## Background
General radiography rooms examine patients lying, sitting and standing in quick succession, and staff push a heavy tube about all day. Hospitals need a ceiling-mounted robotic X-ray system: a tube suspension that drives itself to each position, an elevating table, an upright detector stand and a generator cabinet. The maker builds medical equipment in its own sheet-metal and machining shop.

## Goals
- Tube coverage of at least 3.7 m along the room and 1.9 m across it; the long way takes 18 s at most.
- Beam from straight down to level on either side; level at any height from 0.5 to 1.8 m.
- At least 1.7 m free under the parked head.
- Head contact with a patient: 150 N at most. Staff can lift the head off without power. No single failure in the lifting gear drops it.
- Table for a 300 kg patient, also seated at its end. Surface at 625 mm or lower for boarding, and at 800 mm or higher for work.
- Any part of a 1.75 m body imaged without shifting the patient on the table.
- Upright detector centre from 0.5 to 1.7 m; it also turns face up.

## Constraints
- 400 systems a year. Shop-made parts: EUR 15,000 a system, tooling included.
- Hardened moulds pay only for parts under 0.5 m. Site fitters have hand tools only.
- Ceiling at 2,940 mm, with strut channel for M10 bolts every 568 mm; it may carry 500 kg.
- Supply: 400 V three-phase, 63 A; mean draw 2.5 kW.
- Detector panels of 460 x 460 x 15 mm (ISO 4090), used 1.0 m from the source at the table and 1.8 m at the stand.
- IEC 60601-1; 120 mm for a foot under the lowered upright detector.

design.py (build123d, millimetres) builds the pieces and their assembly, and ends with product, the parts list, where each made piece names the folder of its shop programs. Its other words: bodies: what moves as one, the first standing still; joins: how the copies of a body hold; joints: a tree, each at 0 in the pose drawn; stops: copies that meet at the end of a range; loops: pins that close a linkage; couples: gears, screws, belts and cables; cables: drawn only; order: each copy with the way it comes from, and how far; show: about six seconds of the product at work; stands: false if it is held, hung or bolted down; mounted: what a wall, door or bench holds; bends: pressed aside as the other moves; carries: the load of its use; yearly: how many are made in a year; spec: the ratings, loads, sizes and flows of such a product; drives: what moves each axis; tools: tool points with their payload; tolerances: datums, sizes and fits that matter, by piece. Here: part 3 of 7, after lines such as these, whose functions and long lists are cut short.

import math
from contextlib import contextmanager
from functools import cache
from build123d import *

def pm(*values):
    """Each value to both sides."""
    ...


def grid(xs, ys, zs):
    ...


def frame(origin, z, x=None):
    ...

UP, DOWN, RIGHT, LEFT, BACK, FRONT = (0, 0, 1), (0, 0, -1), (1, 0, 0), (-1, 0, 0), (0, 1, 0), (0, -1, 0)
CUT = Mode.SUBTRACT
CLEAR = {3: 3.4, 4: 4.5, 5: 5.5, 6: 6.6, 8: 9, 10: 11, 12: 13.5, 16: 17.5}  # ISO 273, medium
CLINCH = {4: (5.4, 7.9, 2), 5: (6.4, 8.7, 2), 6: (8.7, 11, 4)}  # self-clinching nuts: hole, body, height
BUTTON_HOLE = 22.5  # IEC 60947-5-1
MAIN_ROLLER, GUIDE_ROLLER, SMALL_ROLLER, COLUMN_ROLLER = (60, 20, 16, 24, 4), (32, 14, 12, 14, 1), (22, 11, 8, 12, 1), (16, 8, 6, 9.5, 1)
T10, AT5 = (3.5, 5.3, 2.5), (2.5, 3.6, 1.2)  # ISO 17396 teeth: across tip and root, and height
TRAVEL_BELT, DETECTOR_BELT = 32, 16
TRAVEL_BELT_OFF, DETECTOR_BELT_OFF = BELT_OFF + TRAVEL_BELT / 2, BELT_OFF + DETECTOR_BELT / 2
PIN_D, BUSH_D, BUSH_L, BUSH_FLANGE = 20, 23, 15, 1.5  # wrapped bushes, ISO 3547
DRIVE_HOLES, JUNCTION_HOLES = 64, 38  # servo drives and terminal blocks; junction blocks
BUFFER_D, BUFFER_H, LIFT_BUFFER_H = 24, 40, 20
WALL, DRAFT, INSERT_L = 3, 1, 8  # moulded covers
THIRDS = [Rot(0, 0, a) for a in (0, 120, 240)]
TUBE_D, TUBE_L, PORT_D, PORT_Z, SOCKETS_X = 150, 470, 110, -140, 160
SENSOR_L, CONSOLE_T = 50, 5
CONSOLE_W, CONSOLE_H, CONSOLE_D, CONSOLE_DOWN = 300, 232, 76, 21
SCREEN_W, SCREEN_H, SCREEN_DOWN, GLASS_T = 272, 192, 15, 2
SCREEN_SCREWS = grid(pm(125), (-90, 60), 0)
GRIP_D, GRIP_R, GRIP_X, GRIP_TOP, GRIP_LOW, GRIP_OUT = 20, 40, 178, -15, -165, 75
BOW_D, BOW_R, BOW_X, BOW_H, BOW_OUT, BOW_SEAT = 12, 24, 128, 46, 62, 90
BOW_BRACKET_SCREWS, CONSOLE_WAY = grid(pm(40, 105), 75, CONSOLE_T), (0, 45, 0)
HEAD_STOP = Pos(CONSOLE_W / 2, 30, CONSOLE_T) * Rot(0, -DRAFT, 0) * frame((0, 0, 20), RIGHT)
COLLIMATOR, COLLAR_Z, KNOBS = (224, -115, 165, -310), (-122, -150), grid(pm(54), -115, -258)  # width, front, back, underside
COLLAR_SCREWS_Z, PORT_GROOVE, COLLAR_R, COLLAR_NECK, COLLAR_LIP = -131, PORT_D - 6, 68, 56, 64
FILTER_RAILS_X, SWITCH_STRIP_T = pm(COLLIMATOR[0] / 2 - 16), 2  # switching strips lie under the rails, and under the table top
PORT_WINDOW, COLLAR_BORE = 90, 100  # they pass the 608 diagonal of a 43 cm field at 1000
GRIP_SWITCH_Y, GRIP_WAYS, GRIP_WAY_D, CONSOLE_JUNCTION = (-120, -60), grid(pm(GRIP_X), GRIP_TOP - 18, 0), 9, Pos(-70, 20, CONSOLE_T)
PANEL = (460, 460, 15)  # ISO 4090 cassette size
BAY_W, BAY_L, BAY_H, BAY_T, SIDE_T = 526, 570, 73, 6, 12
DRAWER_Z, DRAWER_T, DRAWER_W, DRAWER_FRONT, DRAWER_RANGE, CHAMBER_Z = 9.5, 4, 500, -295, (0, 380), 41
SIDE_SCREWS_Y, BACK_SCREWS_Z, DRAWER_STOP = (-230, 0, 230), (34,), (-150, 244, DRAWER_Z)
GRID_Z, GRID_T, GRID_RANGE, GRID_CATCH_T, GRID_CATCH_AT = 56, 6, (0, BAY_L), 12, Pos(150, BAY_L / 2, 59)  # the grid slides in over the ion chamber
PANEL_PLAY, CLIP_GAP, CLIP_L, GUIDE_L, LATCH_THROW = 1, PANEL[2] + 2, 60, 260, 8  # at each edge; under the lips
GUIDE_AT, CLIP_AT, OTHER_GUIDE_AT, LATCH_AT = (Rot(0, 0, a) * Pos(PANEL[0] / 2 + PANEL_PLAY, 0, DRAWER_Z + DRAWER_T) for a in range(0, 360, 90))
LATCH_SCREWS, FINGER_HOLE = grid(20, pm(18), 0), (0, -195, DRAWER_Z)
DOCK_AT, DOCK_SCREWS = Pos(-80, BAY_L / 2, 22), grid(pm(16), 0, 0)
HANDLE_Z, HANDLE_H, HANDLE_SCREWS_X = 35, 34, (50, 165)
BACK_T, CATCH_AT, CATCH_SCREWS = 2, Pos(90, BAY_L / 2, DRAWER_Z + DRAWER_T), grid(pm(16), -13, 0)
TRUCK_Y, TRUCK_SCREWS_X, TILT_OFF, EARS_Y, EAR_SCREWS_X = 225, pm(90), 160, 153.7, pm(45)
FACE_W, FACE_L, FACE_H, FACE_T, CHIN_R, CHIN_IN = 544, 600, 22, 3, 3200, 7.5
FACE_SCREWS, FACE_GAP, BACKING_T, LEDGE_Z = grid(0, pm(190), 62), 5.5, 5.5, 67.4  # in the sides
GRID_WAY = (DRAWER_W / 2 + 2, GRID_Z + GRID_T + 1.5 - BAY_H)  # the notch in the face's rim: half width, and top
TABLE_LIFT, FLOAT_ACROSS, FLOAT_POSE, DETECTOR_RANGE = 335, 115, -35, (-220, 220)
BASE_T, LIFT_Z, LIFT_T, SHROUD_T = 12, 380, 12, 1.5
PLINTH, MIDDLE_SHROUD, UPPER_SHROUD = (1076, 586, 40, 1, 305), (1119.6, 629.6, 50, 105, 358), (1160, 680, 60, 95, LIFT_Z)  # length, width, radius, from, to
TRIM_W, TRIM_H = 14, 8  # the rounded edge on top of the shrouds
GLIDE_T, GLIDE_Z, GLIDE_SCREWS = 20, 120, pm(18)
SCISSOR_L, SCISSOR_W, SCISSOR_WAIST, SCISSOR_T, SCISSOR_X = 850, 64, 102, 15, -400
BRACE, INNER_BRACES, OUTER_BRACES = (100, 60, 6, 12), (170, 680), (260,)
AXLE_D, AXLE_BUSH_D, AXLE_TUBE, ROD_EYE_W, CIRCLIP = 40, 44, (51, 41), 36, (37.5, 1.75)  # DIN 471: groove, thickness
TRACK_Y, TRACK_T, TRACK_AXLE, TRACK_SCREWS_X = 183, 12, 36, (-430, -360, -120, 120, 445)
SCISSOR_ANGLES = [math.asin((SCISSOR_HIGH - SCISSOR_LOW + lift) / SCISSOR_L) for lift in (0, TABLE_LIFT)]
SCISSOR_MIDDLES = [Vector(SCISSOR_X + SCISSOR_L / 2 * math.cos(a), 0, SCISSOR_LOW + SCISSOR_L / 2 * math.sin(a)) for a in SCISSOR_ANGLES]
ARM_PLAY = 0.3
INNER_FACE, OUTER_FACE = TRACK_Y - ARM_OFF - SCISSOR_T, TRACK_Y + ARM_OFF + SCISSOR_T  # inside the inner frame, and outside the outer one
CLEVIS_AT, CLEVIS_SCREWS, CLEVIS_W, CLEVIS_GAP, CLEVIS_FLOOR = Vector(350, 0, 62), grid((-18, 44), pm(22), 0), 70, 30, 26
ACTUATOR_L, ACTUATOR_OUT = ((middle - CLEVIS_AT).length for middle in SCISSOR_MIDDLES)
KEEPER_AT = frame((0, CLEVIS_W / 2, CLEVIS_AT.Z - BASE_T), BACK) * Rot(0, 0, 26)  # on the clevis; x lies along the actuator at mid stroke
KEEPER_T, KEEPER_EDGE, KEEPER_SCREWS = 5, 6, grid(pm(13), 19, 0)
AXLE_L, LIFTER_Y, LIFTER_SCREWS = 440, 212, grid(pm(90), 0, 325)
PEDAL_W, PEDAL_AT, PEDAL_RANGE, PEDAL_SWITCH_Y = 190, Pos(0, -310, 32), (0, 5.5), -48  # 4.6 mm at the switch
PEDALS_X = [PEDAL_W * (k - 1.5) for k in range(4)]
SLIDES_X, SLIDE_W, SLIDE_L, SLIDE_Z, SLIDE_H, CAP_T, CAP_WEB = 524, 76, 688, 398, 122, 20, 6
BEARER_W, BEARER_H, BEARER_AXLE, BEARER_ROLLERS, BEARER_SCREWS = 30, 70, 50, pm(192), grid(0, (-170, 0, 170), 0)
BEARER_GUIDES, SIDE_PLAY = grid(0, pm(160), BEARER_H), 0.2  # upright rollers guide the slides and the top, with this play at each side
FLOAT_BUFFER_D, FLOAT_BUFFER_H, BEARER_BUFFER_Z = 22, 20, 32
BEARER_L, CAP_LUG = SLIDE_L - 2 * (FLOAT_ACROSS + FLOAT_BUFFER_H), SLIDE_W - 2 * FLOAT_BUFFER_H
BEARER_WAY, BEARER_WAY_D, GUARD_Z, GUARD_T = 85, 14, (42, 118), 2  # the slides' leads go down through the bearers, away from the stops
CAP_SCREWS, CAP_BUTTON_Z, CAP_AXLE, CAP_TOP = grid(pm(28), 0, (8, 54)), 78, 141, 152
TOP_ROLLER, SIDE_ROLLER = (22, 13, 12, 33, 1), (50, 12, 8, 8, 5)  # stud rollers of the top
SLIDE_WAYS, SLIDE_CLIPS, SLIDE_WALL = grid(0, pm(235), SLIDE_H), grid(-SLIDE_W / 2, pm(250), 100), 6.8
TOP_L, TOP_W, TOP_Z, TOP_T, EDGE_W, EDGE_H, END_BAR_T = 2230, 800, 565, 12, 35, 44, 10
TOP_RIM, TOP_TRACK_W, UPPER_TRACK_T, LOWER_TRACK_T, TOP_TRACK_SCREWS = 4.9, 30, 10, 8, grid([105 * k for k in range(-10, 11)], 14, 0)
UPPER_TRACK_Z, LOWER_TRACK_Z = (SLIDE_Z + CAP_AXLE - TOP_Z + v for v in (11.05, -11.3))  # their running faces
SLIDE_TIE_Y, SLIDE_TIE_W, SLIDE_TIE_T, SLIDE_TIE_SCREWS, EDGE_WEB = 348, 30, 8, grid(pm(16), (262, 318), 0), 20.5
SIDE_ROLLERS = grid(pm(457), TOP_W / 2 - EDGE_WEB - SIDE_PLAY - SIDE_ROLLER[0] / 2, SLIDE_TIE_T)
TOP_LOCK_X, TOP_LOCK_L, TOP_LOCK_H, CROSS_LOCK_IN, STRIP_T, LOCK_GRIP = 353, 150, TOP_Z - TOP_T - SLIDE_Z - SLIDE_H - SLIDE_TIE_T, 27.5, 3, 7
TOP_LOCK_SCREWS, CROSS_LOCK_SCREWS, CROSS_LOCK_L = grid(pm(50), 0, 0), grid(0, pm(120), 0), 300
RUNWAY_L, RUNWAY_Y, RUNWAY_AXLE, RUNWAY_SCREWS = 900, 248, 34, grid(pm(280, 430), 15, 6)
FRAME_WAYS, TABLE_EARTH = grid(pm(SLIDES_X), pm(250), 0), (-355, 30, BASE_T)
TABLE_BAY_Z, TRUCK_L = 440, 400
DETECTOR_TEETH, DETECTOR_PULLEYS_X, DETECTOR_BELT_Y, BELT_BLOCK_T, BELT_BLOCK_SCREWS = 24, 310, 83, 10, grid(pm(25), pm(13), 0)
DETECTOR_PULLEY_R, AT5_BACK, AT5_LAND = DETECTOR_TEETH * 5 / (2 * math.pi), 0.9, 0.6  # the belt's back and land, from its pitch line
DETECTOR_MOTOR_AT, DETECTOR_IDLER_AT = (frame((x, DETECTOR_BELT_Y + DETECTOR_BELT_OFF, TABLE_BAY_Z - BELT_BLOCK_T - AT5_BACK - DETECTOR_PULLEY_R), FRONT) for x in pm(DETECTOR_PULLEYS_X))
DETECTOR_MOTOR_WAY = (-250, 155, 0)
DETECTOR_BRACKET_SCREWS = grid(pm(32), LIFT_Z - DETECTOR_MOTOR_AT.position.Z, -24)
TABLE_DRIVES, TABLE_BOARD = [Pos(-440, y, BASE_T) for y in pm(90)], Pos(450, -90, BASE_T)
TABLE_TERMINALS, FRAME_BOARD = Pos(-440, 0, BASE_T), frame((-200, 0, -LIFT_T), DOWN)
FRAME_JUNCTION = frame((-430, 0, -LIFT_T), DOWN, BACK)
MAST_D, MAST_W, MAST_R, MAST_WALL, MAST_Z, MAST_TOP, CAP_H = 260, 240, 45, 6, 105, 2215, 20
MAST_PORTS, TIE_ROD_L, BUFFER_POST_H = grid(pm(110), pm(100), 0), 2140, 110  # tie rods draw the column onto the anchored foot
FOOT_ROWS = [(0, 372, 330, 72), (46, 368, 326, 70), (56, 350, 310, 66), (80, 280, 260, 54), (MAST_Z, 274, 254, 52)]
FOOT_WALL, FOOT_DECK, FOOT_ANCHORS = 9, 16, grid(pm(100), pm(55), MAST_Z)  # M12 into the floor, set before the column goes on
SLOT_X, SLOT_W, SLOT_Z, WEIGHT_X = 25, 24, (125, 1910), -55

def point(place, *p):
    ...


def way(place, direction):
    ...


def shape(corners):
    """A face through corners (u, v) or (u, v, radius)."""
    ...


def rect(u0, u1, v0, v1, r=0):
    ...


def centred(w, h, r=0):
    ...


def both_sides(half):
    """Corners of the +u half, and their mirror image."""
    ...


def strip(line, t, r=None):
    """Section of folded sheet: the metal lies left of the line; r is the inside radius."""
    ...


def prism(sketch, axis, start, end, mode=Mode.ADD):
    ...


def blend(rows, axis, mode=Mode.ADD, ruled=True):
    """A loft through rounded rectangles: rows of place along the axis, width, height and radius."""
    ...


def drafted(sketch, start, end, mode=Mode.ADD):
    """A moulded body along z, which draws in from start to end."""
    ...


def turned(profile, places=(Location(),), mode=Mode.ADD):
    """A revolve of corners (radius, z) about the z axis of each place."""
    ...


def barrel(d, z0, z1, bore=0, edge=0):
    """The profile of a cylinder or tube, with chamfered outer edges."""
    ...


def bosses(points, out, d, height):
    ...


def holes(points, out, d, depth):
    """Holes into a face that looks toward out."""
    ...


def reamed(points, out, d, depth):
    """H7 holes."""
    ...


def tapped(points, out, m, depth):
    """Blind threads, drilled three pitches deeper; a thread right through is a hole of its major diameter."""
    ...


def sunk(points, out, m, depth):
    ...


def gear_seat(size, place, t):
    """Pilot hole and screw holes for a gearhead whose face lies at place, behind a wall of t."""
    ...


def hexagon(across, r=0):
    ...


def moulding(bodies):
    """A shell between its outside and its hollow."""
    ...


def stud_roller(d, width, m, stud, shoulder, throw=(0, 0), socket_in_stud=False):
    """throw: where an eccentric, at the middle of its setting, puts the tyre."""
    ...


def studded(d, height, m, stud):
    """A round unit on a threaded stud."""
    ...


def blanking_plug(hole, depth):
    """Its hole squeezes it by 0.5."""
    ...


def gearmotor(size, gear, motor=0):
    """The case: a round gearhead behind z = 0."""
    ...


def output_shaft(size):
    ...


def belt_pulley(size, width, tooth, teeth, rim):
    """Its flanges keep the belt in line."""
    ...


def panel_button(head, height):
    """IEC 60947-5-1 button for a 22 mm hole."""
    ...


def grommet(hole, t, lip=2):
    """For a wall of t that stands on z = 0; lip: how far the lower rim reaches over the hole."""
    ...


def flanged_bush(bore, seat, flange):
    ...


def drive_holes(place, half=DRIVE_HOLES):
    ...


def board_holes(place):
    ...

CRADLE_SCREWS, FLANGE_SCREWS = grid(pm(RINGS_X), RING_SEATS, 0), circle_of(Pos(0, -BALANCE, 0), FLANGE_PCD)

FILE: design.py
def console_outline(less=0):
    return rect(*pm(CONSOLE_W / 2 - less), less - CONSOLE_H / 2 - CONSOLE_DOWN, CONSOLE_H / 2 - CONSOLE_DOWN - less, 14 - less)


def screen_outline(more=0):
    return rect(*pm(SCREEN_W / 2 + more), -SCREEN_H / 2 - SCREEN_DOWN - more, SCREEN_H / 2 - SCREEN_DOWN + more, 10 + more)


def make_console_plate():
    with BuildPart() as plate:
        for outline in (console_outline(), rect(*pm(GRIP_X + 18), GRIP_TOP - 28, GRIP_TOP + 25, 16)):
            prism(outline, "Z", 0, CONSOLE_T)
        sunk([(x, y, CONSOLE_T) for x, y, _ in FLANGE_SCREWS], UP, 6, CONSOLE_T)
        holes(SCREEN_SCREWS, DOWN, CLEAR[4], CONSOLE_T)
        holes(BOW_BRACKET_SCREWS, UP, CLEAR[4], CONSOLE_T)
        holes(grid(pm(GRIP_X), GRIP_TOP, 0), DOWN, CLEAR[8], CONSOLE_T)
        holes([CONSOLE_WAY], DOWN, 26, CONSOLE_T)
        holes(GRIP_WAYS, DOWN, GRIP_WAY_D, CONSOLE_T)
        holes(drive_holes(CONSOLE_JUNCTION, JUNCTION_HOLES), UP, 4, CONSOLE_T)
    return plate.part


def make_console_grommet():
    return grommet(26, CONSOLE_T)


def make_lead_grommet():
    """A flanged bush, pushed in from the front."""
    with BuildPart() as bush:
        add(blanking_plug(GRIP_WAY_D, CONSOLE_T + 1))
        holes([(0, 0, 1)], UP, 4, CONSOLE_T + 2)
    return bush.part


def make_handle_bracket():
    """Carries the upper handle, whose legs pass through the shell."""
    with BuildPart() as bracket:
        prism(strip([(67, CONSOLE_T), (BOW_SEAT, CONSOLE_T), (BOW_SEAT, BOW_OUT + 9)], 4), "X", *pm(BOW_X + 8))
        holes([(x, y, CONSOLE_T + 4) for x, y, _ in BOW_BRACKET_SCREWS], UP, 4, 4)
        holes(grid(pm(BOW_X), BOW_SEAT, BOW_OUT), BACK, CLEAR[6], 4)
    return bracket.part


BOW_AT = frame((0, BOW_SEAT, BOW_OUT), BACK)


def console_bodies():
    face = CONSOLE_T + CONSOLE_D
    with BuildPart() as outside:
        drafted(console_outline(), CONSOLE_T, face)
        fillet(outside.edges().group_by(Axis.Z)[-1], 8)
        prism(screen_outline(0.4), "Z", face - GLASS_T, face, CUT)
    with BuildPart() as hollow:
        drafted(console_outline(WALL), CONSOLE_T, face - 2 * GLASS_T)
        fillet(hollow.edges().group_by(Axis.Z)[-1], 4)
        prism(screen_outline(-4), "Z", face - 2 * GLASS_T, face - GLASS_T)
    return outside.part, hollow.part


def make_console_shell():
    """The screen's rim clamps it to the console plate."""
    with BuildPart() as shell:
        moulding(console_bodies())
        holes([point(BOW_AT, x, 0, 6) for x in pm(BOW_X)], BACK, BOW_D + 1, 6)
        holes(grid(pm(BOW_X), -CONSOLE_H / 2 - CONSOLE_DOWN, BOW_OUT), FRONT, 11, 6)  # for the driver of the upper handle's screws
        holes([point(HEAD_STOP, 0, 0, 1)], RIGHT, BUTTON_HOLE, WALL + 2)
    return shell.part


def make_touch_screen():
    face = CONSOLE_T + CONSOLE_D
    with BuildPart() as screen:
        prism(screen_outline(), "Z", face - GLASS_T, face)
        prism(screen_outline(-5), "Z", face - 40, face - GLASS_T)
        bosses([(x, y, CONSOLE_T) for x, y, _ in SCREEN_SCREWS], UP, 10, CONSOLE_D - 40)
        holes([(x, y, CONSOLE_T) for x, y, _ in SCREEN_SCREWS], DOWN, 4, 10)
    return screen.part


GRIP_PATH = both_sides([(GRIP_X, GRIP_LOW, GRIP_OUT), (GRIP_X, GRIP_TOP, GRIP_OUT), (GRIP_X, GRIP_TOP, CONSOLE_T)][::-1])
BOW_PATH = both_sides([(BOW_X, 0, 0), (BOW_X, 0, BOW_H)])


def bent_handle(corners, d, r, m):
    with BuildPart() as handle:
        with BuildLine() as path:
            FilletPolyline(*corners, radius=r)
        with BuildSketch(Plane(corners[0])):
            Circle(d / 2)
        sweep(path=path.wire())
        tapped([corners[0], corners[-1]], DOWN, m, 2 * m + 2)
    return handle.part


def make_lower_handle():
    return bent_handle(GRIP_PATH, GRIP_D, GRIP_R, 8)


def make_grip_switch():
    """It lies under the fingers, behind a leg of the lower handle"""
    with BuildPart() as switch:
        turned(barrel(GRIP_D + 5, *GRIP_SWITCH_Y, GRIP_D + 0.1), [frame((0, 0, 0), BACK)])
        prism(rect(-6, 6, -GRIP_D, 0), "Y", *GRIP_SWITCH_Y, Mode.INTERSECT)
    return switch.part


def make_upper_handle():
    return bent_handle(BOW_PATH, BOW_D, BOW_R, 6)


def make_collimator_collar():
    top, low = COLLAR_Z
    with BuildPart() as collar_:
        turned([(PORT_D / 2 + 0.1, top), (COLLAR_R, top), (COLLAR_R, low + 0.1), (COLLAR_NECK, low + 0.1), (COLLAR_NECK, low - 6), (COLLAR_LIP, low - 6), (COLLAR_LIP, low - 12),
                (COLLAR_BORE / 2, low - 12), (COLLAR_BORE / 2, PORT_Z), (PORT_D / 2 + 0.1, PORT_Z)])
        for third in THIRDS:
            holes([point(third, COLLAR_R, 0, COLLAR_SCREWS_Z)], way(third, RIGHT), 5, 14)
    return collar_.part


def make_collimator():
    w, front, back, low = COLLIMATOR
    top, neck, lip = COLLAR_Z[1], COLLAR_NECK + 0.05, COLLAR_LIP + 0.05
    with BuildPart() as box:
        prism(rect(*pm(w / 2), front, back, 16), "Z", low + 10, top)
        fillet(box.edges().group_by(Axis.Z)[-1], 10)
        prism([rect(x - 6, x + 6, front + 4, back - 40, 2) for x in FILTER_RAILS_X], "Z", low, low + 10)  # filter rails
        prism(centred(160, 160, 8), "Z", low + 10, low + 13, CUT)  # beam window
        prism([rect(x - 1.5, x + 1.5, front + 42, front + 45) for x in pm(w / 2)], "Z", low, top, CUT)  # seam of the front panel
        turned([(0, top), (neck, top), (neck, top - 5.95), (lip, top - 5.95), (lip, top - 12.05), (0, top - 12.05)], mode=CUT)
        bosses(KNOBS, FRONT, 6, 14)
        bosses(grid((-45, 0, 45, 62), front, -222) + [(0, front, -258)], FRONT, 11, 2)  # keys
    return box.part


def switching_strip(width, length):
    """It hangs under z = 0."""
    with BuildPart() as ribbon:
        prism(centred(width, length, 2), "Z", -SWITCH_STRIP_T, 0)
    return ribbon.part


BUMPER_Y = (COLLIMATOR[1] + 5, COLLIMATOR[2] - 41)


def make_head_bumper():
    """Pressed, it stops the four drives of the suspension."""
    return switching_strip(10, BUMPER_Y[1] - BUMPER_Y[0])


def make_collimator_knob():
    with BuildPart() as knob:
        turned([(2.97, 1), (17, 1), (17, 4), (14, 6), (13, 22, 3), (0, 22), (0, 14), (2.97, 14)])
    return knob.part

# ---- Detector housing
def make_detector_base():
    x, y, _ = DRAWER_STOP
    with BuildPart() as base:
        prism(centred(BAY_W, BAY_L, 3), "Z", 0, BAY_T)
        prism([rect(x - 5, x + 5, y - DRAWER_RANGE[1] - 4.25, y + 6, 2), rect(-60, 60, -100, 45, 20)], "Z", 0, BAY_T, CUT)
        sunk(grid(pm((BAY_W - SIDE_T) / 2 - 1), SIDE_SCREWS_Y, 0), DOWN, 5, BAY_T)
        sunk(grid(TRUCK_SCREWS_X, pm(TRUCK_Y), BAY_T) + grid([TILT_OFF + x for x in EAR_SCREWS_X], pm(EARS_Y), BAY_T), UP, 6, BAY_T)
        sunk([(u, DETECTOR_BELT_Y + v, BAY_T) for u, v, _ in BELT_BLOCK_SCREWS], UP, 5, BAY_T)
    return base.part


def side_section():
    """The outer face is at u = 0; from the top down, grooves take the grid, the ion chamber and the drawer."""
    lip = lambda z, r=1: (-SIDE_T - 6, z, r)
    groove = lambda z, h: [lip(z + h, 0.5), (-SIDE_T, z + h), (-SIDE_T, z), lip(z, 0.5)]
    return shape([(0, BAY_T, 1), (0, BAY_H - 3, 1), (-3, BAY_H, 1), (-SIDE_T, BAY_H, 1), (-SIDE_T, LEDGE_Z), lip(LEDGE_Z), *groove(GRID_Z - 0.2, GRID_T + 0.4), *groove(CHAMBER_Z, 10.4),
                  *groove(DRAWER_Z + DRAWER_T + 3.2, CHAMBER_Z - DRAWER_Z - DRAWER_T - 6.2), *groove(DRAWER_Z - 0.2, DRAWER_T + 0.4), lip(BAY_T)])


def make_detector_side():
    with BuildPart() as side:
        prism(side_section(), "Y", *pm(BAY_L / 2))
        tapped(grid(-SIDE_T / 2 - 1, SIDE_SCREWS_Y, BAY_T), DOWN, 5, 16)
        tapped(grid(-SIDE_T / 2, SIDE_SCREWS_Y[::2], BAY_H), UP, 4, 9)
        holes([(0, 0, CHAMBER_Z + 5)], RIGHT, 5, SIDE_T)
        holes(FACE_SCREWS, RIGHT, 4, SIDE_T)
        for s in (-1, 1):
            tapped(grid(-SIDE_T / 2, s * BAY_L / 2, BACK_SCREWS_Z), (0, s, 0), 4, 10)
    return side.part


BACK_SCREWS, LID_SCREWS = grid(pm((BAY_W - SIDE_T) / 2), 0, BACK_SCREWS_Z), grid(pm((BAY_W - SIDE_T) / 2), SIDE_SCREWS_Y[::2], 0)


def make_detector_back():
    with BuildPart() as back:
        prism(rect(*pm(BAY_W / 2), 0, BAY_H - 4, 2), "Y", 0, BACK_T)
        holes(BACK_SCREWS, FRONT, CLEAR[4], BACK_T)
        holes([(0, 0, 42)], FRONT, 18, BACK_T)  # cable way
        holes([point(place, x, -BAY_L / 2, 0) for place in (DOCK_AT, GRID_CATCH_AT) for x, *_ in DOCK_SCREWS], FRONT, CLEAR[4], BACK_T)
    return back.part


def make_detector_grommet():
    return grommet(18, BACK_T)


def make_drawer_catch():
    """Its poles meet the housing's steel back."""
    with BuildPart() as catch:
        prism(rect(-23, 23, -20, 0, 1), "Z", 0, 14)
        holes(CATCH_SCREWS, DOWN, 4, 10)
    return catch.part


CLIP_SCREWS = [point(place, 8, y, 0) for place, length in ((GUIDE_AT, GUIDE_L), (CLIP_AT, CLIP_L), (OTHER_GUIDE_AT, GUIDE_L)) for y in pm(length / 2 - 10)]


def make_drawer():
    with BuildPart() as drawer:
        prism(strip([(DRAWER_FRONT, HANDLE_Z + HANDLE_H / 2), (DRAWER_FRONT, DRAWER_Z), (BAY_L / 2 - 4, DRAWER_Z)], DRAWER_T, 5), "X", *pm(DRAWER_W / 2))
        holes(CLIP_SCREWS, UP, 4, DRAWER_T)
        sunk([point(LATCH_AT, x, y, -DRAWER_T) for x, y, _ in LATCH_SCREWS], DOWN, 4, DRAWER_T)
        holes([FINGER_HOLE], DOWN, 40, DRAWER_T)  # to push the panel's front edge up
        holes([DRAWER_STOP], DOWN, CLINCH[5][0], DRAWER_T)
        sunk([point(CATCH_AT, x, y, -DRAWER_T) for x, y, _ in CATCH_SCREWS], DOWN, 4, DRAWER_T)
        holes(grid(pm(*HANDLE_SCREWS_X), DRAWER_FRONT, HANDLE_Z), FRONT, CLEAR[4], DRAWER_T)
    return drawer.part


def make_detector_panel():
    with BuildPart() as panel:
        prism(centred(*PANEL[:2], 10), "Z", 0, PANEL[2])
    return panel.part


def clip_section():
    return shape([(0, 0), (14, 0, 0.5), (14, 3, 0.5), (3, 3, 0.5), (3, CLIP_GAP + 3, 1), (-7, CLIP_GAP + 3, 0.5), (-7, CLIP_GAP + 1.2, 0.5), (-4, CLIP_GAP), (0, CLIP_GAP)])


def make_panel_clip():
    with BuildPart() as clip:
        prism(clip_section(), "Y", *pm(CLIP_L / 2))
        holes(grid(8, pm(CLIP_L / 2 - 10), 3), UP, CLEAR[4], 3)
    return clip.part


def guide_section():
    return shape([(0, 0), (13, 0, 0.5), (13, 3, 0.5), (3, 3, 0.5), (3, PANEL[2], 0.5), (1.2, PANEL[2], 0.5), (0, PANEL[2] - 3)])


def make_panel_guide():
    with BuildPart() as guide:
        prism(guide_section(), "Y", *pm(GUIDE_L / 2))
        holes(grid(8, pm(GUIDE_L / 2 - 10), 3), UP, CLEAR[4], 3)
    return guide.part


def make_panel_latch():
    with BuildPart() as case:
        prism(rect(0, 42, -25, 25, 3), "Z", 0, CLIP_GAP + 9)
        prism(rect(0, 30 + LATCH_THROW, CLIP_GAP - 0.1, CLIP_GAP + 6.1), "Y", *pm(10.1), CUT)
        prism(rect(16, 24 + LATCH_THROW, CLIP_GAP, CLIP_GAP + 9), "Y", *pm(8.1), CUT)
        holes(LATCH_SCREWS, DOWN, 4, 10)
    return case.part


def make_panel_latch_bolt():
    """The panel presses it back by its ramp; a thumb draws it back."""
    with BuildPart() as bolt:
        prism(shape([(-6, CLIP_GAP), (30, CLIP_GAP), (30, CLIP_GAP + 6), (-0.5, CLIP_GAP + 6), (-6, CLIP_GAP + 0.5)]), "Y", *pm(10))
        prism(rect(16, 24, CLIP_GAP + 3, CLIP_GAP + 16, 2), "Y", *pm(8))
    return bolt.part


def make_panel_dock():
    """Its sprung pins meet the panel's charging contacts when the drawer is shut."""
    reach = (BAY_L - PANEL[1]) / 2
    with BuildPart() as dock:
        prism(centred(50, 13, 2), "Y", 4 - reach, 0)
        bosses(grid(pm(4, 12), 4 - reach, 0), FRONT, 3, 4)
        holes(DOCK_SCREWS, BACK, 4, 10)
    return dock.part


def make_ion_chamber():
    with BuildPart() as chamber:
        prism(centred(DRAWER_W, 480, 3), "Z", 0, 10)
    return chamber.part


def scatter_grid():
    """In its frame, with a bow to draw it out by."""
    front = DRAWER_FRONT - 3
    with BuildPart() as framed:
        prism(rect(*pm(DRAWER_W / 2), front, BAY_L / 2 - GRID_CATCH_T, 4), "Z", 0, GRID_T)
        prism(shape([(210, front), (0, front - 84, 500), (-210, front)]), "Z", 0, GRID_T)
        prism(shape([(130, front - 4, 3), (0, front - 56, 300), (-130, front - 4, 3)]), "Z", 0, GRID_T, CUT)
    return framed.part


def make_table_grid():
    return scatter_grid()


def make_wall_grid():
    return scatter_grid()


def make_grid_catch():
    """Its poles meet the grid's steel frame."""
    with BuildPart() as catch:
        prism(centred(46, 14, 1), "Y", -GRID_CATCH_T, 0)
        holes(DOCK_SCREWS, BACK, 4, 10)
    return catch.part


def make_detector_lid():
    with BuildPart() as lid:
        prism(centred(BAY_W, BAY_L, 3), "Z", 0, 2)
        holes(LID_SCREWS, DOWN, 5.5, 2)
    return lid.part


def table_handle_bodies():
    with BuildPart() as outside:
        for s in (-1, 1):
            drafted(shape([(0.3, 0), (236, 0), (236, -72, 24), (72, -84, 30), (56, -76, 30), (0.3, -76)]), 0, s * HANDLE_H / 2)
            drafted(shape([(3.3, -WALL), (233, -WALL), (233, -69, 21), (73, -81, 27), (57, -73, 33), (3.3, -73)]), s * HANDLE_H / 2, s * WALL / 2, CUT)
        bosses(grid(HANDLE_SCREWS_X, -1, 0), FRONT, 9, INSERT_L - 1)
    return outside.part, None


def make_table_handle():
    """Half of the table drawer's front, with the finger recess at its inner end."""
    with BuildPart() as handle:
        add(table_handle_bodies()[0])
        holes(grid(HANDLE_SCREWS_X, 0, 0), BACK, 5, INSERT_L + 1)
    return handle.part


def wall_handle_bodies():
    """A bow with two finger holes, hollow from behind."""
    back, front = pm(HANDLE_H / 2)
    finger_holes = [shape([(s * 10, -16, 6), (s * 156, -16, 6), (s * 156, -38, 10), (s * 80, -68, 150), (s * 10, -74, 6)]) for s in (-1, 1)]
    with BuildPart() as outside:
        drafted(shape([(180, 0), (180, -52, 14), (0, -132, 380), (-180, -52, 14), (-180, 0)]), back, front)
        for hole in finger_holes:
            drafted(hole, front, back, CUT)
    with BuildPart() as hollow:
        drafted(shape([(177, -WALL), (177, -50, 11), (0, -128.7, 377), (-177, -50, 11), (-177, -WALL)]), back, front - WALL)
        for hole in finger_holes:
            drafted(Face(hole.outer_wire().offset_2d(WALL)), front - WALL, back, CUT)
        for x in pm(*HANDLE_SCREWS_X):
            drafted(rect(x - 4.8, x + 4.8, -INSERT_L - 0.4, 0, 1), front, -4.5, CUT)
    return outside.part, hollow.part


def make_wall_handle():
    with BuildPart() as handle:
        moulding(wall_handle_bodies())
        holes(grid(pm(*HANDLE_SCREWS_X), 0, 0), BACK, 5, INSERT_L + 1)
        holes(grid(pm(*HANDLE_SCREWS_X), 0, (6.2, 11.6)), BACK, 4.4, INSERT_L + 1)  # core the bosses out
    return handle.part


def face_body(wall, below=0):
    """The wall detector's formed face; z = 0 is its inside."""
    lean = 2 * (FACE_H + below) * math.tan(math.radians(3))
    grow = 2 * below * math.tan(math.radians(3)) - 2 * wall
    with BuildPart() as body:
        blend([(FACE_T - FACE_H - below, FACE_W + grow, FACE_L + grow, 18 + grow / 2), (FACE_T - wall, FACE_W + grow - lean, FACE_L + grow - lean, 18 + (grow - lean) / 2)], "Z")
        fillet(body.edges().group_by(Axis.Z)[-1], 7 - wall)
        turned(barrel(2 * (CHIN_R + wall), -30, 30), [Pos(FACE_W / 2, 0, FACE_T) * Rot(0, -45, 0) * Pos(CHIN_R - CHIN_IN, 0, 0)], CUT)  # chin rest
    return body.part


def make_detector_face():
    with BuildPart() as face:
        add(face_body(0))
        add(face_body(FACE_T), mode=CUT)
        prism(rect(*pm(GRID_WAY[0]), -FACE_H, GRID_WAY[1]), "Y", -FACE_L, 0, CUT)
        for s in (-1, 1):
            holes([(s * FACE_W / 2, y, z - BAY_H) for _, y, z in FACE_SCREWS], (s, 0, 0), 5.5, FACE_T + 1)
    return face.part


def make_face_backing():
    """It lies on the sides' ledges: a lean of 300 N bends it 2.4 of the 5.4 mm to the grid."""
    with BuildPart() as backing:
        prism(centred(DRAWER_W, BAY_L - 2), "Z", 0, BACKING_T)
    return backing.part


def make_face_spacer():
    with BuildPart() as spacer:
        turned(barrel(10, 0, FACE_GAP, 4.3))
    return spacer.part


def make_stand_keypad():
    with BuildPart() as keypad:
        prism(centred(110, 36, 4), "Z", 0, 1.5)
        bosses(grid(pm(13, 39), 0, 1.5), UP, 18, 0.6)
    return keypad.part


# ---- Table
def inside_of(shroud):
    return centred(shroud[0] - 2 * SHROUD_T, shroud[1] - 2 * SHROUD_T, shroud[2] - SHROUD_T)


def end_screws(shroud, s, z, wall=0):
    return grid(s * (shroud[0] / 2 - wall), pm(60, 220), z)


LUGS_AT = [PEDAL_AT * Pos(x, 0, 0) for x in pm(2 * PEDAL_W + 6.2)]


def make_table_base():
    floor = PEDAL_AT.position.Y
    with BuildPart() as base:
        prism(inside_of(PLINTH), "Z", 0, BASE_T)
        prism(rect(*pm(2 * PEDAL_W + 16), floor - 82, 0, 6), "Z", 0, BASE_T)
        prism(rect(-340, 270, -140, 140, 40), "Z", 0, BASE_T, CUT)  # over the floor duct
        prism([rect(x - 6, x + 6, floor - 34, floor + 50, 5) for x in PEDALS_X], "Z", 0, BASE_T, CUT)  # cable ways
        sunk(grid(TRACK_SCREWS_X, pm(TRACK_Y), 0) + [(lug.position.X, floor - 22, 0) for lug in LUGS_AT], DOWN, 6, BASE_T)
        sunk([(CLEVIS_AT.X + x, y, 0) for x, y, _ in CLEVIS_SCREWS], DOWN, 10, BASE_T)
        holes([TABLE_EARTH], UP, 6, BASE_T)
        holes(grid(pm(490), pm(245), 0), DOWN, CLEAR[10], BASE_T)  # for the building's floor anchors
        holes(grid(PEDALS_X, floor + PEDAL_SWITCH_Y, 0), DOWN, 12, BASE_T)
        holes([p for place in TABLE_DRIVES + [TABLE_TERMINALS] for p in drive_holes(place)], UP, 4, BASE_T)
        holes(board_holes(TABLE_BOARD), UP, 3, BASE_T)
        for s in (-1, 1):
            tapped(end_screws(PLINTH, s, BASE_T / 2, SHROUD_T), (s, 0, 0), 4, 8)
    return base.part


def make_lift_plate():
    """z = 0 is its top."""
    with BuildPart() as plate:
        prism(inside_of(UPPER_SHROUD), "Z", -LIFT_T, 0)
        sunk(grid(TRACK_SCREWS_X, pm(TRACK_Y), 0), UP, 6, LIFT_T)
        holes([(s * SLIDES_X, y, 0) for s in (-1, 1) for _, y, _ in BEARER_SCREWS], UP, CLEAR[8], LIFT_T)
        holes([(x, s * (RUNWAY_Y + y), 0) for s in (-1, 1) for x, y, _ in RUNWAY_SCREWS], UP, 6, LIFT_T)
        holes(DETECTOR_BUFFERS, UP, 8, LIFT_T)
        holes([(x, y, 0) for x in pm(SLIDES_X - CROSS_LOCK_IN) for _, y, _ in CROSS_LOCK_SCREWS], UP, 5, LIFT_T)
        holes([(*point(place, *p)[:2], 0) for place in (DETECTOR_MOTOR_AT, DETECTOR_IDLER_AT) for p in DETECTOR_BRACKET_SCREWS], UP, 5, LIFT_T)
        holes(FRAME_WAYS + [DETECTOR_MOTOR_WAY], UP, 18, LIFT_T)
        holes(grid(pm(SLIDES_X), BEARER_WAY, 0), UP, BEARER_WAY_D + 4, LIFT_T)
        tapped(board_holes(FRAME_BOARD), DOWN, 3, 7)
        holes(drive_holes(FRAME_JUNCTION, JUNCTION_HOLES), DOWN, 4, LIFT_T)
        for s in (-1, 1):
            tapped(end_screws(UPPER_SHROUD, s, -LIFT_T / 2, SHROUD_T), (s, 0, 0), 4, 8)
    return plate.part


def make_table_grommet():
    return grommet(18, LIFT_T, 1.2)


def shroud_half(size):
    """The front half; the rear one is the same piece, turned."""
    length, width, r, low, high = size
    prism(strip(both_sides([(-length / 2, -0.3), (-length / 2, -width / 2)]), SHROUD_T, r - SHROUD_T), "Z", low, high)


def make_plinth():
    with BuildPart() as half:
        shroud_half(PLINTH)
        prism(rect(*pm(2 * PEDAL_W + 17), 0, BASE_T + 0.5), "Y", -PLINTH[1] / 2, 0, CUT)
        for s in (-1, 1):
            holes(end_screws(PLINTH, s, BASE_T / 2)[::2], (s, 0, 0), CLEAR[4], SHROUD_T)
    return half.part


def make_middle_shroud():
    length, width = MIDDLE_SHROUD[:2]
    with BuildPart() as half:
        shroud_half(MIDDLE_SHROUD)
        holes(grid(GLIDE_SCREWS, -width / 2, GLIDE_Z) + [(x, -width / 2, z) for x, _, z in LIFTER_SCREWS], FRONT, CLEAR[4], SHROUD_T)
        for s in (-1, 1):
            holes([(s * length / 2, GLIDE_SCREWS[0], GLIDE_Z)], (s, 0, 0), CLEAR[4], SHROUD_T)
    return half.part


def make_upper_shroud():
    with BuildPart() as half:
        shroud_half(UPPER_SHROUD)
        for s in (-1, 1):
            holes(end_screws(UPPER_SHROUD, s, LIFT_Z - LIFT_T / 2)[::2], (s, 0, 0), CLEAR[4], SHROUD_T)
    return half.part


def make_shroud_trim():
    length, width, r = UPPER_SHROUD[:3]
    with BuildPart() as trim:
        prism(centred(length, width, r), "Z", 0, TRIM_H)
        fillet(trim.edges().group_by(Axis.Z)[-1], TRIM_H - 0.5)
        prism(centred(length - 2 * TRIM_W, width - 2 * TRIM_W, r - TRIM_W), "Z", 0, TRIM_H, CUT)
    return trim.part


def make_shroud_glide():
    with BuildPart() as glide:
        prism(centred(60, 25), "Z", -GLIDE_T, 0)
        tapped(grid(GLIDE_SCREWS, 0, 0), UP, 4, 11)
    return glide.part


def make_shroud_lifter():
    """Hangs the middle shroud on the scissor's axle, which rises half as far as the table."""
    wall, (low, high) = SHROUD_T - MIDDLE_SHROUD[1] / 2, SCISSOR_MIDDLES
    with BuildPart() as lifter:
        prism(strip([(-LIFTER_Y, low.Z - 24), (-LIFTER_Y, 352), (wall, 352), (wall, 312)], 4), "X", *pm(140))
        prism(rect(*pm(13 - high.X), low.Z - 10.2, low.Z + 10.2, 10), "Y", -LIFTER_Y - 4, -LIFTER_Y, CUT)
        holes([(x, wall, z) for x, _, z in LIFTER_SCREWS], FRONT, 4, 4)
    return lifter.part


def track_slot():
    near, far = (SCISSOR_X + SCISSOR_L * math.cos(a) for a in SCISSOR_ANGLES[::-1])
    r = GUIDE_ROLLER[0] / 2 + 0.15
    return rect(near - r - 0.5, far + r + 0.5, TRACK_AXLE - r, TRACK_AXLE + r, r)


def make_scissor_track():
    """Raised, with 300 kg seated at the end of the floated top, it bears 215 MPa in bending and 1010 MPa under the roller; its steel yields at 1200."""
    with BuildPart() as track:
        prism(shape([(-445, 0), (458, 0), (458, 2 * TRACK_AXLE, 20), (-445, 2 * TRACK_AXLE, 20)]), "Y", *pm(TRACK_T / 2))
        prism(track_slot(), "Y", *pm(TRACK_T / 2), CUT)
        holes([(SCISSOR_X, TRACK_T / 2, TRACK_AXLE)], BACK, 16, TRACK_T)
        tapped(grid(TRACK_SCREWS_X, 0, 0), DOWN, 6, 15)
    return track.part


def make_scissor_arm():
    """With 300 kg on the top's side edge the frames roll 0.3 degrees; seated at its end, the arms bear 75 MPa."""
    r, face = SCISSOR_W / 2, SCISSOR_T / 2
    edge = [(-r, r, r), (r + 8, r, 200), (SCISSOR_L / 2, SCISSOR_WAIST / 2, 800), (SCISSOR_L - r - 8, r, 200), (SCISSOR_L + r, r, r)]
    with BuildPart() as arm:
        prism(shape(edge + [(u, -v, radius) for u, v, radius in reversed(edge)]), "Y", -face, face)
        holes([(0, face, 0)], BACK, BUSH_D, SCISSOR_T)
        holes([(SCISSOR_L / 2, face, 0)], BACK, AXLE_BUSH_D, SCISSOR_T)
        holes([(SCISSOR_L, face, 0)], BACK, 12, SCISSOR_T)
    return arm.part


def brace(length):
    width, depth, wall, r = BRACE
    with BuildPart() as tube:
        prism(centred(width, depth, r), "Y", *pm(length / 2))
        prism(centred(width - 2 * wall, depth - 2 * wall, r - wall), "Y", *pm(length / 2), CUT)
        holes([(0, 0, -depth / 2)], DOWN, 4.5, wall)  # vent
    return tube.part


def make_inner_brace():
    return brace(2 * INNER_FACE)


def make_outer_brace():
    return brace(2 * (OUTER_FACE - SCISSOR_T))


def axle_end():
    """The stub that carries a shroud lifter, and its shoulder."""
    pin, shoulder, end = PIN_D / 2 - 0.02, LIFTER_Y - 0.5, AXLE_L / 2
    return [(0, end), (pin - 1, end), (pin, end - 1), (pin, shoulder), (AXLE_D / 2 - 0.5, shoulder), (AXLE_D / 2 - 0.025, shoulder - 0.5)]


CIRCLIP_GROOVE = (OUTER_FACE + ARM_PLAY, OUTER_FACE + ARM_PLAY + CIRCLIP[1] + 0.1)


def make_scissor_axle():
    """Quenched and tempered; the actuator's 13.9 kN bend it with 205 MPa."""
    with BuildPart() as axle:
        turned(axle_end() + [(r, -z) for r, z in reversed(axle_end())])
        turned(barrel(AXLE_D + 1, *CIRCLIP_GROOVE, CIRCLIP[0]), [frame((0, 0, 0), out) for out in (UP, DOWN)], CUT)
    return axle.part


def make_axle_bush():
    return flanged_bush(AXLE_D + 0.02, AXLE_BUSH_D, 53)


def make_axle_circlip():
    with BuildPart() as clip:
        turned(barrel(CIRCLIP[0] + 9, 0.05, CIRCLIP[1] + 0.05, CIRCLIP[0]))
        prism(rect(0, AXLE_D, -2, 2), "Z", 0, 2, CUT)
    return clip.part


def axle_tube(length):
    with BuildPart() as tube:
        turned(barrel(AXLE_TUBE[0], *pm(length / 2), AXLE_TUBE[1]))
    return tube.part


def make_axle_spacer():
    return axle_tube(TRACK_T)


def make_axle_sleeve():
    """Two of them keep the actuator's eye in the middle."""
    return axle_tube(round(INNER_FACE - ROD_EYE_W / 2 - 1))


def make_clevis_pin():
    """It weighs the table and refuses an overload; 500 N less than at the start of a descent, allowing for the stroke, stop the lift.

    The keeper in its slot holds its measuring axis within 7 degrees of the actuator.
    """
    with BuildPart() as pin:
        turned(barrel(PIN_D - 0.04, -CLEVIS_W - 1, KEEPER_T + 6, edge=0.5))
        turned(barrel(30, -CLEVIS_W - 14, -CLEVIS_W - 0.5, edge=1))
        prism(rect(*pm(PIN_D), KEEPER_EDGE - 0.05, PIN_D), "Z", -0.1, KEEPER_T + 0.1, CUT)
    return pin.part


def make_pin_keeper():
    with BuildPart() as keeper:
        prism(rect(-21, 21, KEEPER_EDGE, 27, 2), "Z", 0, KEEPER_T)
        holes(KEEPER_SCREWS, DOWN, CLEAR[6], KEEPER_T)
    return keeper.part


def make_clevis():
    eye, half, gap = CLEVIS_AT.Z - BASE_T, CLEVIS_W / 2, CLEVIS_GAP / 2
    with BuildPart() as clevis:
        prism(shape(both_sides([(half, 0), (half, eye + 20), (gap, eye + 20), (gap, CLEVIS_FLOOR)])), "X", -32, 58)
        holes([(0, -half, eye)], FRONT, PIN_D, CLEVIS_W)
        tapped([point(KEEPER_AT, *p) for p in KEEPER_SCREWS], BACK, 6, 13)
        tapped(CLEVIS_SCREWS, DOWN, 10, 16)
    return clevis.part


def make_lift_actuator():
    """Along x from its rear eye. Both eyes have spherical bearings, so that it is never bent."""
    with BuildPart() as case:
        prism(rect(-20, 50, -20, 20, 19), "Y", *pm(CLEVIS_GAP / 2 - 3))
        turned(barrel(27, *pm(CLEVIS_GAP / 2 - 0.2)), [frame((0, 0, 0), BACK)])
        turned(barrel(70, 46, ACTUATOR_L - 40, edge=2), [frame((0, 0, 0), RIGHT)])
        prism(rect(-42, 122, -42, 42, 40), "X", 50, 100)
        turned(barrel(80, 100, 250, edge=3), [frame((0, 80, 0), RIGHT)])
        holes([(0, 16, 0)], BACK, PIN_D + 0.02, 32)
        holes([(120 + ACTUATOR_OUT - ACTUATOR_L, 0, 0)], RIGHT, 42.1, 20 + ACTUATOR_OUT - ACTUATOR_L)
        holes([(ACTUATOR_L - 40, 0, 0)], RIGHT, 32.1, 100)
    return case.part


def make_lift_actuator_rod():
    with BuildPart() as rod:
        turned([(0, 100), (21, 100), (21, 120), (16, 120), (16, ACTUATOR_L - 28), (0, ACTUATOR_L - 28)], [frame((0, 0, 0), RIGHT)])
        for d, width in ((76, ROD_EYE_W - 3), (48, ROD_EYE_W)):
            turned(barrel(d, *pm(width / 2), AXLE_D + 0.02), [frame((ACTUATOR_L, 0, 0), BACK)])
    return rod.part


def pedal_section():
    """About the hinge rod; the heel rests on the base plate, and the nose meets it at the end of the stroke."""
    heel = BASE_T - PEDAL_AT.position.Z
    nose = heel + 80 * math.sin(math.radians(PEDAL_RANGE[1]))
    outer = shape([(12, 14, 8), (-82, -4, 5), (-82, nose, 1), (-77, nose, 1), (-77, -8, 1), (-60, -4.5), (-60, -6), (-36, -6), (-36, 0), (-12, 4, 2), (-12, -11, 8), (6, -11, 1), (6, heel, 1), (12, heel, 1)])
    return Face(outer.outer_wire(), [Wire.make_circle(5.2)])


def make_pedal():
    with BuildPart() as pedal:
        prism(pedal_section(), "X", *pm(PEDAL_W / 2 - 0.2))
    return pedal.part


def make_pedal_rod():
    half = LUGS_AT[1].position.X - TRACK_T / 2
    with BuildPart() as rod:
        turned(barrel(10, -half, half))
        for s in (-1, 1):
            tapped([(0, 0, s * half)], (0, 0, s), 5, 10)
    return rod.part


def make_pedal_lug():
    floor = BASE_T - PEDAL_AT.position.Z
    with BuildPart() as lug:
        prism(shape([(13, floor), (13, 14, 8), (-80, -4, 5), (-80, floor)]), "X", *pm(TRACK_T / 2))
        holes([(TRACK_T / 2, 0, 0)], RIGHT, CLEAR[5], TRACK_T)
        tapped([(0, -22, floor)], DOWN, 6, 15)
    return lug.part


def make_pedal_switch():
    return studded(20, PEDAL_AT.position.Z - BASE_T - 6, 12, 10)


def make_cross_bearer():
    with BuildPart() as bearer:
        prism(rect(*pm(BEARER_W / 2), 0, BEARER_H), "Y", *pm(BEARER_L / 2))
        holes(grid(BEARER_W / 2, BEARER_ROLLERS, BEARER_AXLE), RIGHT, 12, BEARER_W)
        tapped(BEARER_GUIDES, UP, 12, 17)
        tapped(BEARER_SCREWS, DOWN, 8, 16)
        holes([(0, BEARER_WAY, 0)], DOWN, BEARER_WAY_D, BEARER_H)
        for s in (-1, 1):
            tapped([(0, s * BEARER_L / 2, BEARER_BUFFER_Z)], (0, s, 0), 6, 12)
    return bearer.part


def make_float_buffer():
    return studded(FLOAT_BUFFER_D, FLOAT_BUFFER_H, 6, END_BAR_T)


def slide_section():
    """The load rollers run in its grooves, and the upright ones between the ledges over these."""
    half, wall, ledge = SLIDE_W / 2, SLIDE_W / 2 - SLIDE_WALL, GUIDE_ROLLER[0] / 2 + SIDE_PLAY
    low, high = (LIFT_Z + BEARER_AXLE - SLIDE_Z + v for v in (-16.3, 16.05))
    return shape(both_sides([(half, SLIDE_H, 2), (half, 0, 2), (17, 0, 1), (17, low, 1), (wall, low), (wall, high), (ledge, high, 1), (ledge, 68, 1), (wall, 68, 2), (wall, SLIDE_H - 10, 2)]))


def make_cross_slide():
    """Its +x side faces the detector."""
    with BuildPart() as slide:
        prism(slide_section(), "Y", *pm(SLIDE_L / 2))
        holes([(x, s * y, SLIDE_H) for s in (-1, 1) for x, y, _ in SLIDE_TIE_SCREWS], UP, 6, 10)
        holes(SLIDE_WAYS, UP, 9, 10)
        holes(SLIDE_CLIPS, LEFT, CLEAR[5], SLIDE_WALL)
        for s in (-1, 1):
            tapped([(x, s * SLIDE_L / 2, z) for x, _, z in CAP_SCREWS], (0, s, 0), 6, 17)
    return slide.part


def make_lead_clip():
    """Keeps a button's lead off the rollers."""
    with BuildPart() as clip:
        prism(centred(12, 12, 2), "Z", 0, 17)
        holes([(6, 0, 12.5)], RIGHT, 5, 12)
        holes([(0, 0, 0)], DOWN, 5, 9)
    return clip.part


def make_slide_tie():
    """Its screws are tightened with both slides on their rollers, which sets the gauge."""
    inner, outer = (SLIDE_TIE_Y + v for v in pm(SLIDE_TIE_W / 2))
    beside, end, foot = SLIDES_X - SLIDE_W / 2 - 2, SLIDE_L / 2 - 2, 250
    with BuildPart() as tie:
        prism(shape(both_sides([(beside, outer, 3), (beside, end, 2), (SLIDES_X + 25, end, 3), (SLIDES_X + 25, foot, 5), (SLIDES_X - 32, foot, 10), (445, inner, 20)])), "Z", 0, SLIDE_TIE_T)
        holes([(x + u, v, 0) for x in pm(SLIDES_X) for u, v, _ in SLIDE_TIE_SCREWS], DOWN, CLEAR[6], SLIDE_TIE_T)
        holes([(x + u, SLIDE_TIE_Y, 0) for x in pm(TOP_LOCK_X) for u, *_ in TOP_LOCK_SCREWS], DOWN, 5, SLIDE_TIE_T)
        holes(SIDE_ROLLERS, UP, 8, SLIDE_TIE_T)
    return tie.part


def make_side_roller():
    return stud_roller(*SIDE_ROLLER)


def make_top_roller():
    """One to a corner, so that the rails may slope. With 300 kg seated at the end it carries 3 kN: 165 MPa in its shank, 930 MPa on the track."""
    return stud_roller(*TOP_ROLLER)


def make_guard_mat():
    """On a cross slide's inner face: a finger between it and the detector stops the detector's drive."""
    with BuildPart() as mat:
        prism(rect(*pm(SLIDE_L / 2 - 1), *GUARD_Z, 3), "X", SLIDE_W / 2, SLIDE_W / 2 + GUARD_T)
    return mat.part


def make_slide_cap():
    with BuildPart() as cap:
        prism(shape(both_sides([(SLIDE_W / 2, 0, 2), (SLIDE_W / 2, SLIDE_H, 2), (CAP_LUG / 2, SLIDE_H, 5.5), (CAP_LUG / 2, CAP_TOP, 2)])), "Y", -CAP_T, 0)
        holes([(0, -CAP_T, CAP_BUTTON_Z)], FRONT, 56, CAP_T - CAP_WEB)
        holes([(0, 0, CAP_BUTTON_Z)], BACK, BUTTON_HOLE, CAP_T)
        reamed([(0, 0, CAP_AXLE)], BACK, TOP_ROLLER[2], CAP_T)
        sunk([(x, -CAP_T, z) for x, _, z in CAP_SCREWS], FRONT, 6, CAP_T)
    return cap.part


def make_release_button():
    return panel_button(30, 14)


def bar_magnet(outline, height, fixings):
    with BuildPart() as magnet:
        prism(outline, "Z", 0, height)
        holes(fixings, DOWN, CLEAR[5], height)
        holes([(x, y, height) for x, y, _ in fixings], UP, 10, height - LOCK_GRIP)
    return magnet.part


def make_top_lock():
    return bar_magnet(centred(TOP_LOCK_L, SLIDE_TIE_W, 3), TOP_LOCK_H, TOP_LOCK_SCREWS)


def make_collector():
    """Its sprung brushes take the switching strips' circuit off the floating top."""
    with BuildPart() as collector:
        prism(centred(120, SLIDE_TIE_W - 4, 3), "Z", 0, LOCK_GRIP)
        prism(centred(70, SLIDE_TIE_W - 4, 3), "Z", 0, TOP_LOCK_H - 6)
        bosses(grid(pm(20), pm(7), 0), UP, 7, TOP_LOCK_H)
        holes(TOP_LOCK_SCREWS, DOWN, CLEAR[5], LOCK_GRIP)
    return collector.part


def make_cross_lock():
    return bar_magnet(centred(20, CROSS_LOCK_L, 3), SLIDE_Z - STRIP_T - LIFT_Z, CROSS_LOCK_SCREWS)


def rebate_strip():
    with BuildPart() as band:
        prism(centred(TOP_L - 2 * END_BAR_T - 4, SLIDE_TIE_W), "Z", -STRIP_T, 0)
    return band.part


def make_top_lock_strip():
    return rebate_strip()


def make_conductor_strip():
    return rebate_strip()


RAIL_SWITCH_L, END_SWITCH_L = 2190, 650


def make_rail_switch():
    """Under each edge rail and each end bar: 10 N on one of them stop the lift and run it back up."""
    return switching_strip(20, RAIL_SWITCH_L)


def make_end_switch():
    return switching_strip(END_BAR_T - 2, END_SWITCH_L)


def make_cross_lock_strip():
    with BuildPart() as band:
        prism(centred(20, 2 * FLOAT_ACROSS + CROSS_LOCK_L + 10), "Z", -STRIP_T, 0)
    return band.part


def edge_section():
    """The table's edge is at u = 0 and its surface at v = 0; the web keeps the two tracks apart."""
    web, back = EDGE_WEB, EDGE_W - TOP_TRACK_W - 0.2
    return shape([(0, 0, 4), (0, -18, 0.5), (2, -18, 0.5), (2, -26, 0.5), (0, -26, 0.5), (0, -EDGE_H, 3), (back, -EDGE_H, 0.5),
                  (back, LOWER_TRACK_Z), (web, LOWER_TRACK_Z, 0.5), (web, UPPER_TRACK_Z, 0.5), (back, UPPER_TRACK_Z), (back, 0, 0.5)])


def track_screws(z):
    return [(x, y, z) for x, y, _ in TOP_TRACK_SCREWS]


def make_upper_track():
    with BuildPart() as track:
        prism(rect(EDGE_W - TOP_TRACK_W, EDGE_W, 0, UPPER_TRACK_T), "X", *pm(TOP_L / 2 - END_BAR_T - 0.5))
        holes(track_screws(0), DOWN, 6, UPPER_TRACK_T)
    return track.part

def make_lower_track():
    with BuildPart() as track:
        prism(rect(EDGE_W - TOP_TRACK_W, EDGE_W, -LOWER_TRACK_T, 0), "X", *pm(TOP_L / 2 - END_BAR_T - 0.5))
        sunk(track_screws(-LOWER_TRACK_T), DOWN, 6, LOWER_TRACK_T)
    return track.part


EDGE_SCREW = (11.5, -26)


def make_edge_rail():
    with BuildPart() as rail:
        prism(edge_section(), "X", *pm(TOP_L / 2 - END_BAR_T))
        holes(track_screws(UPPER_TRACK_Z), UP, 7, UPPER_TRACK_Z - LOWER_TRACK_Z)
        for s in (-1, 1):
            tapped([(s * (TOP_L / 2 - END_BAR_T), *EDGE_SCREW)], (s, 0, 0), 8, 22)
    return rail.part


END_BAR_SCREWS = grid(END_BAR_T, pm(TOP_W / 2 - EDGE_SCREW[0]), EDGE_SCREW[1])
END_BUFFERS = grid(0, pm((SLIDE_L + CAP_T) / 2), -28)


def make_end_bar():
    """As thin as the top between its ends, which close the rails and carry the buffers."""
    ear, rail = SLIDE_L / 2 - 4, TOP_W / 2 - EDGE_W
    with BuildPart() as bar:
        prism(shape(both_sides([(TOP_W / 2, 0, 4), (TOP_W / 2, -EDGE_H, 4), (rail + 7, -EDGE_H, 4), (rail, 4 - EDGE_H, 4), (ear, 4 - EDGE_H, 8), (ear, -TOP_T - 2, 6)])), "X", 0, END_BAR_T)
        sunk(END_BAR_SCREWS, RIGHT, 8, END_BAR_T)
        holes(END_BUFFERS, LEFT, 6, END_BAR_T)
    return bar.part


def make_table_top():
    """Carbon skins on a foam core, pressed to a solid rim over the rails; rebates beside these take the lock strip and the conductor strip."""
    length = TOP_L - 2 * END_BAR_T - 1
    with BuildPart() as top:
        prism(centred(length, 2 * SLIDE_TIE_Y - SLIDE_TIE_W - 1), "Z", -TOP_T, 0)
        prism(centred(length, TOP_W - 2 * EDGE_W - 1), "Z", STRIP_T - TOP_T, 0)
        prism(centred(length, TOP_W - 2 * (EDGE_W - TOP_TRACK_W) - 1), "Z", -TOP_RIM, 0)
    return top.part


DETECTOR_BUFFERS = grid(pm(TRUCK_L / 2 + DETECTOR_RANGE[1] + BUFFER_D / 2), TRUCK_Y - 6, 0)


def runway_section():
    low, high = RUNWAY_AXLE - 11.05, RUNWAY_AXLE + 11.3
    return shape([(-1, 0, 1), (24, 0, 1), (24, 6, 1), (6, 6, 2), (6, high + 6, 2), (-12, high + 6, 1), (-12, high, 0.5), (-0.7, high), (-0.7, low), (-12, low, 0.5), (-12, low - 6, 1), (-1, low - 6, 2)])


def make_detector_runway():
    with BuildPart() as runway:
        prism(runway_section(), "X", *pm(RUNWAY_L / 2))
        holes(RUNWAY_SCREWS, UP, CLEAR[6], 6)
    return runway.part


TRUCK_ROLLERS = grid(pm(TRUCK_L / 2 - 20), 10, LIFT_Z + RUNWAY_AXLE - TABLE_BAY_Z)


def make_detector_truck():
    with BuildPart() as truck:
        prism(rect(-10, 10, -40, 0), "X", *pm(TRUCK_L / 2))
        holes(TRUCK_ROLLERS, BACK, 8, 20)
        tapped(grid(TRUCK_SCREWS_X, 0, 0), UP, 6, 12)
    return truck.part


def make_detector_belt():
    """Endless, round both pulleys; it is drawn without its teeth"""
    loop = lambda r: centred(2 * (DETECTOR_PULLEYS_X + r), 2 * r, r)
    with BuildPart() as belt:
        prism(loop(DETECTOR_PULLEY_R + AT5_BACK), "Z", *pm(DETECTOR_BELT / 2))
        prism(loop(DETECTOR_PULLEY_R - AT5_LAND), "Z", *pm(DETECTOR_BELT / 2), CUT)
    return belt.part


def belt_plate(hole):
    with BuildPart() as plate:
        prism(centred(70, 38, 3), "Z", -BELT_BLOCK_T, 0)
        holes(BELT_BLOCK_SCREWS, UP, hole, BELT_BLOCK_T)
    return plate.part


def make_belt_block():
    return belt_plate(CLEAR[5])


def make_detector_belt_clamp():
    """It grips fourteen teeth, which are left out"""
    return belt_plate(5)


def make_detector_idler():
    rim, edge = DETECTOR_PULLEY_R - AT5_LAND, DETECTOR_BELT / 2 + 0.5
    wheel = [(r, DETECTOR_BELT_OFF - 3 + z) for z, r in both_sides([(-edge - 1.5, rim + 2.5), (-edge, rim + 2.5), (-edge, rim)])]
    with BuildPart() as idler:
        turned([(0, wheel[0][1]), *wheel, (0, wheel[-1][1])])
        turned(barrel(18, 0, wheel[0][1]))
        turned(barrel(8, -12, 0))
    return idler.part


def make_detector_motor():
    return gearmotor(40, 40, 70)


def make_detector_motor_shaft():
    return output_shaft(40)


def make_detector_pulley():
    return belt_pulley(40, DETECTOR_BELT, AT5, DETECTOR_TEETH, DETECTOR_PULLEY_R - AT5_LAND)


def pulley_bracket():
    foot = DETECTOR_BRACKET_SCREWS[0][1]
    prism(strip([(22, 3), (foot, 3), (foot, -36)], 3), "X", -42, 42)
    holes(DETECTOR_BRACKET_SCREWS, FRONT, CLEAR[5], 3)


def make_detector_bracket():
    with BuildPart() as bracket:
        pulley_bracket()
        gear_seat(40, Location(), 3)
    return bracket.part


def make_idler_bracket():
    """The idler is drawn along the slot until the belt has 110 N, and its nut is tightened."""
    with BuildPart() as bracket:
        pulley_bracket()
        prism(centred(18, 8.4, 4.2), "Z", 0, 3, CUT)
    return bracket.part


# ---- Wall stand
def anchor_bosses():
    """Taken out of the foot's hollow: they stand on the floor round the anchors."""
    turned([(0, -3), (12, -3), (16, MAST_Z), (0, MAST_Z)], [Pos(x, y) for x, y, _ in FOOT_ANCHORS], CUT)


def foot_hollow():
    with BuildPart() as hollow:
        blend([(z, w - 2 * FOOT_WALL, h - 2 * FOOT_WALL, r - FOOT_WALL) for z, (_, w, h, r) in zip((0, 42, 50, 74, MAST_Z - FOOT_DECK), FOOT_ROWS)], "Z")
        anchor_bosses()
        fillet(hollow.edges().group_by(Axis.Z)[-1], 3)
    return hollow.part


def make_stand_foot():
    with BuildPart() as foot:
        blend(FOOT_ROWS, "Z")
        add(foot_hollow(), mode=CUT)
        holes([(x, y, MAST_Z) for x, y, _ in MAST_PORTS], UP, 8, FOOT_DECK + 1)
        holes(FOOT_ANCHORS, UP, CLEAR[12], MAST_Z)
        holes([(SLOT_X, 0, MAST_Z)], UP, 8, FOOT_DECK + 1)
        holes([(85, 0, MAST_Z)], UP, 45, FOOT_DECK + 1)  # cable way
    return foot.part


def make_buffer_post():
    with BuildPart() as post:
        prism(hexagon(22), "Z", 0, BUFFER_POST_H)
        turned(barrel(8, -14, 0))
        holes([(0, 0, BUFFER_POST_H)], UP, 8, 14)
    return post.part


def make_tie_rod():
    with BuildPart() as rod:
        turned(barrel(8, -TIE_ROD_L, 0, edge=0.5))
    return rod.part
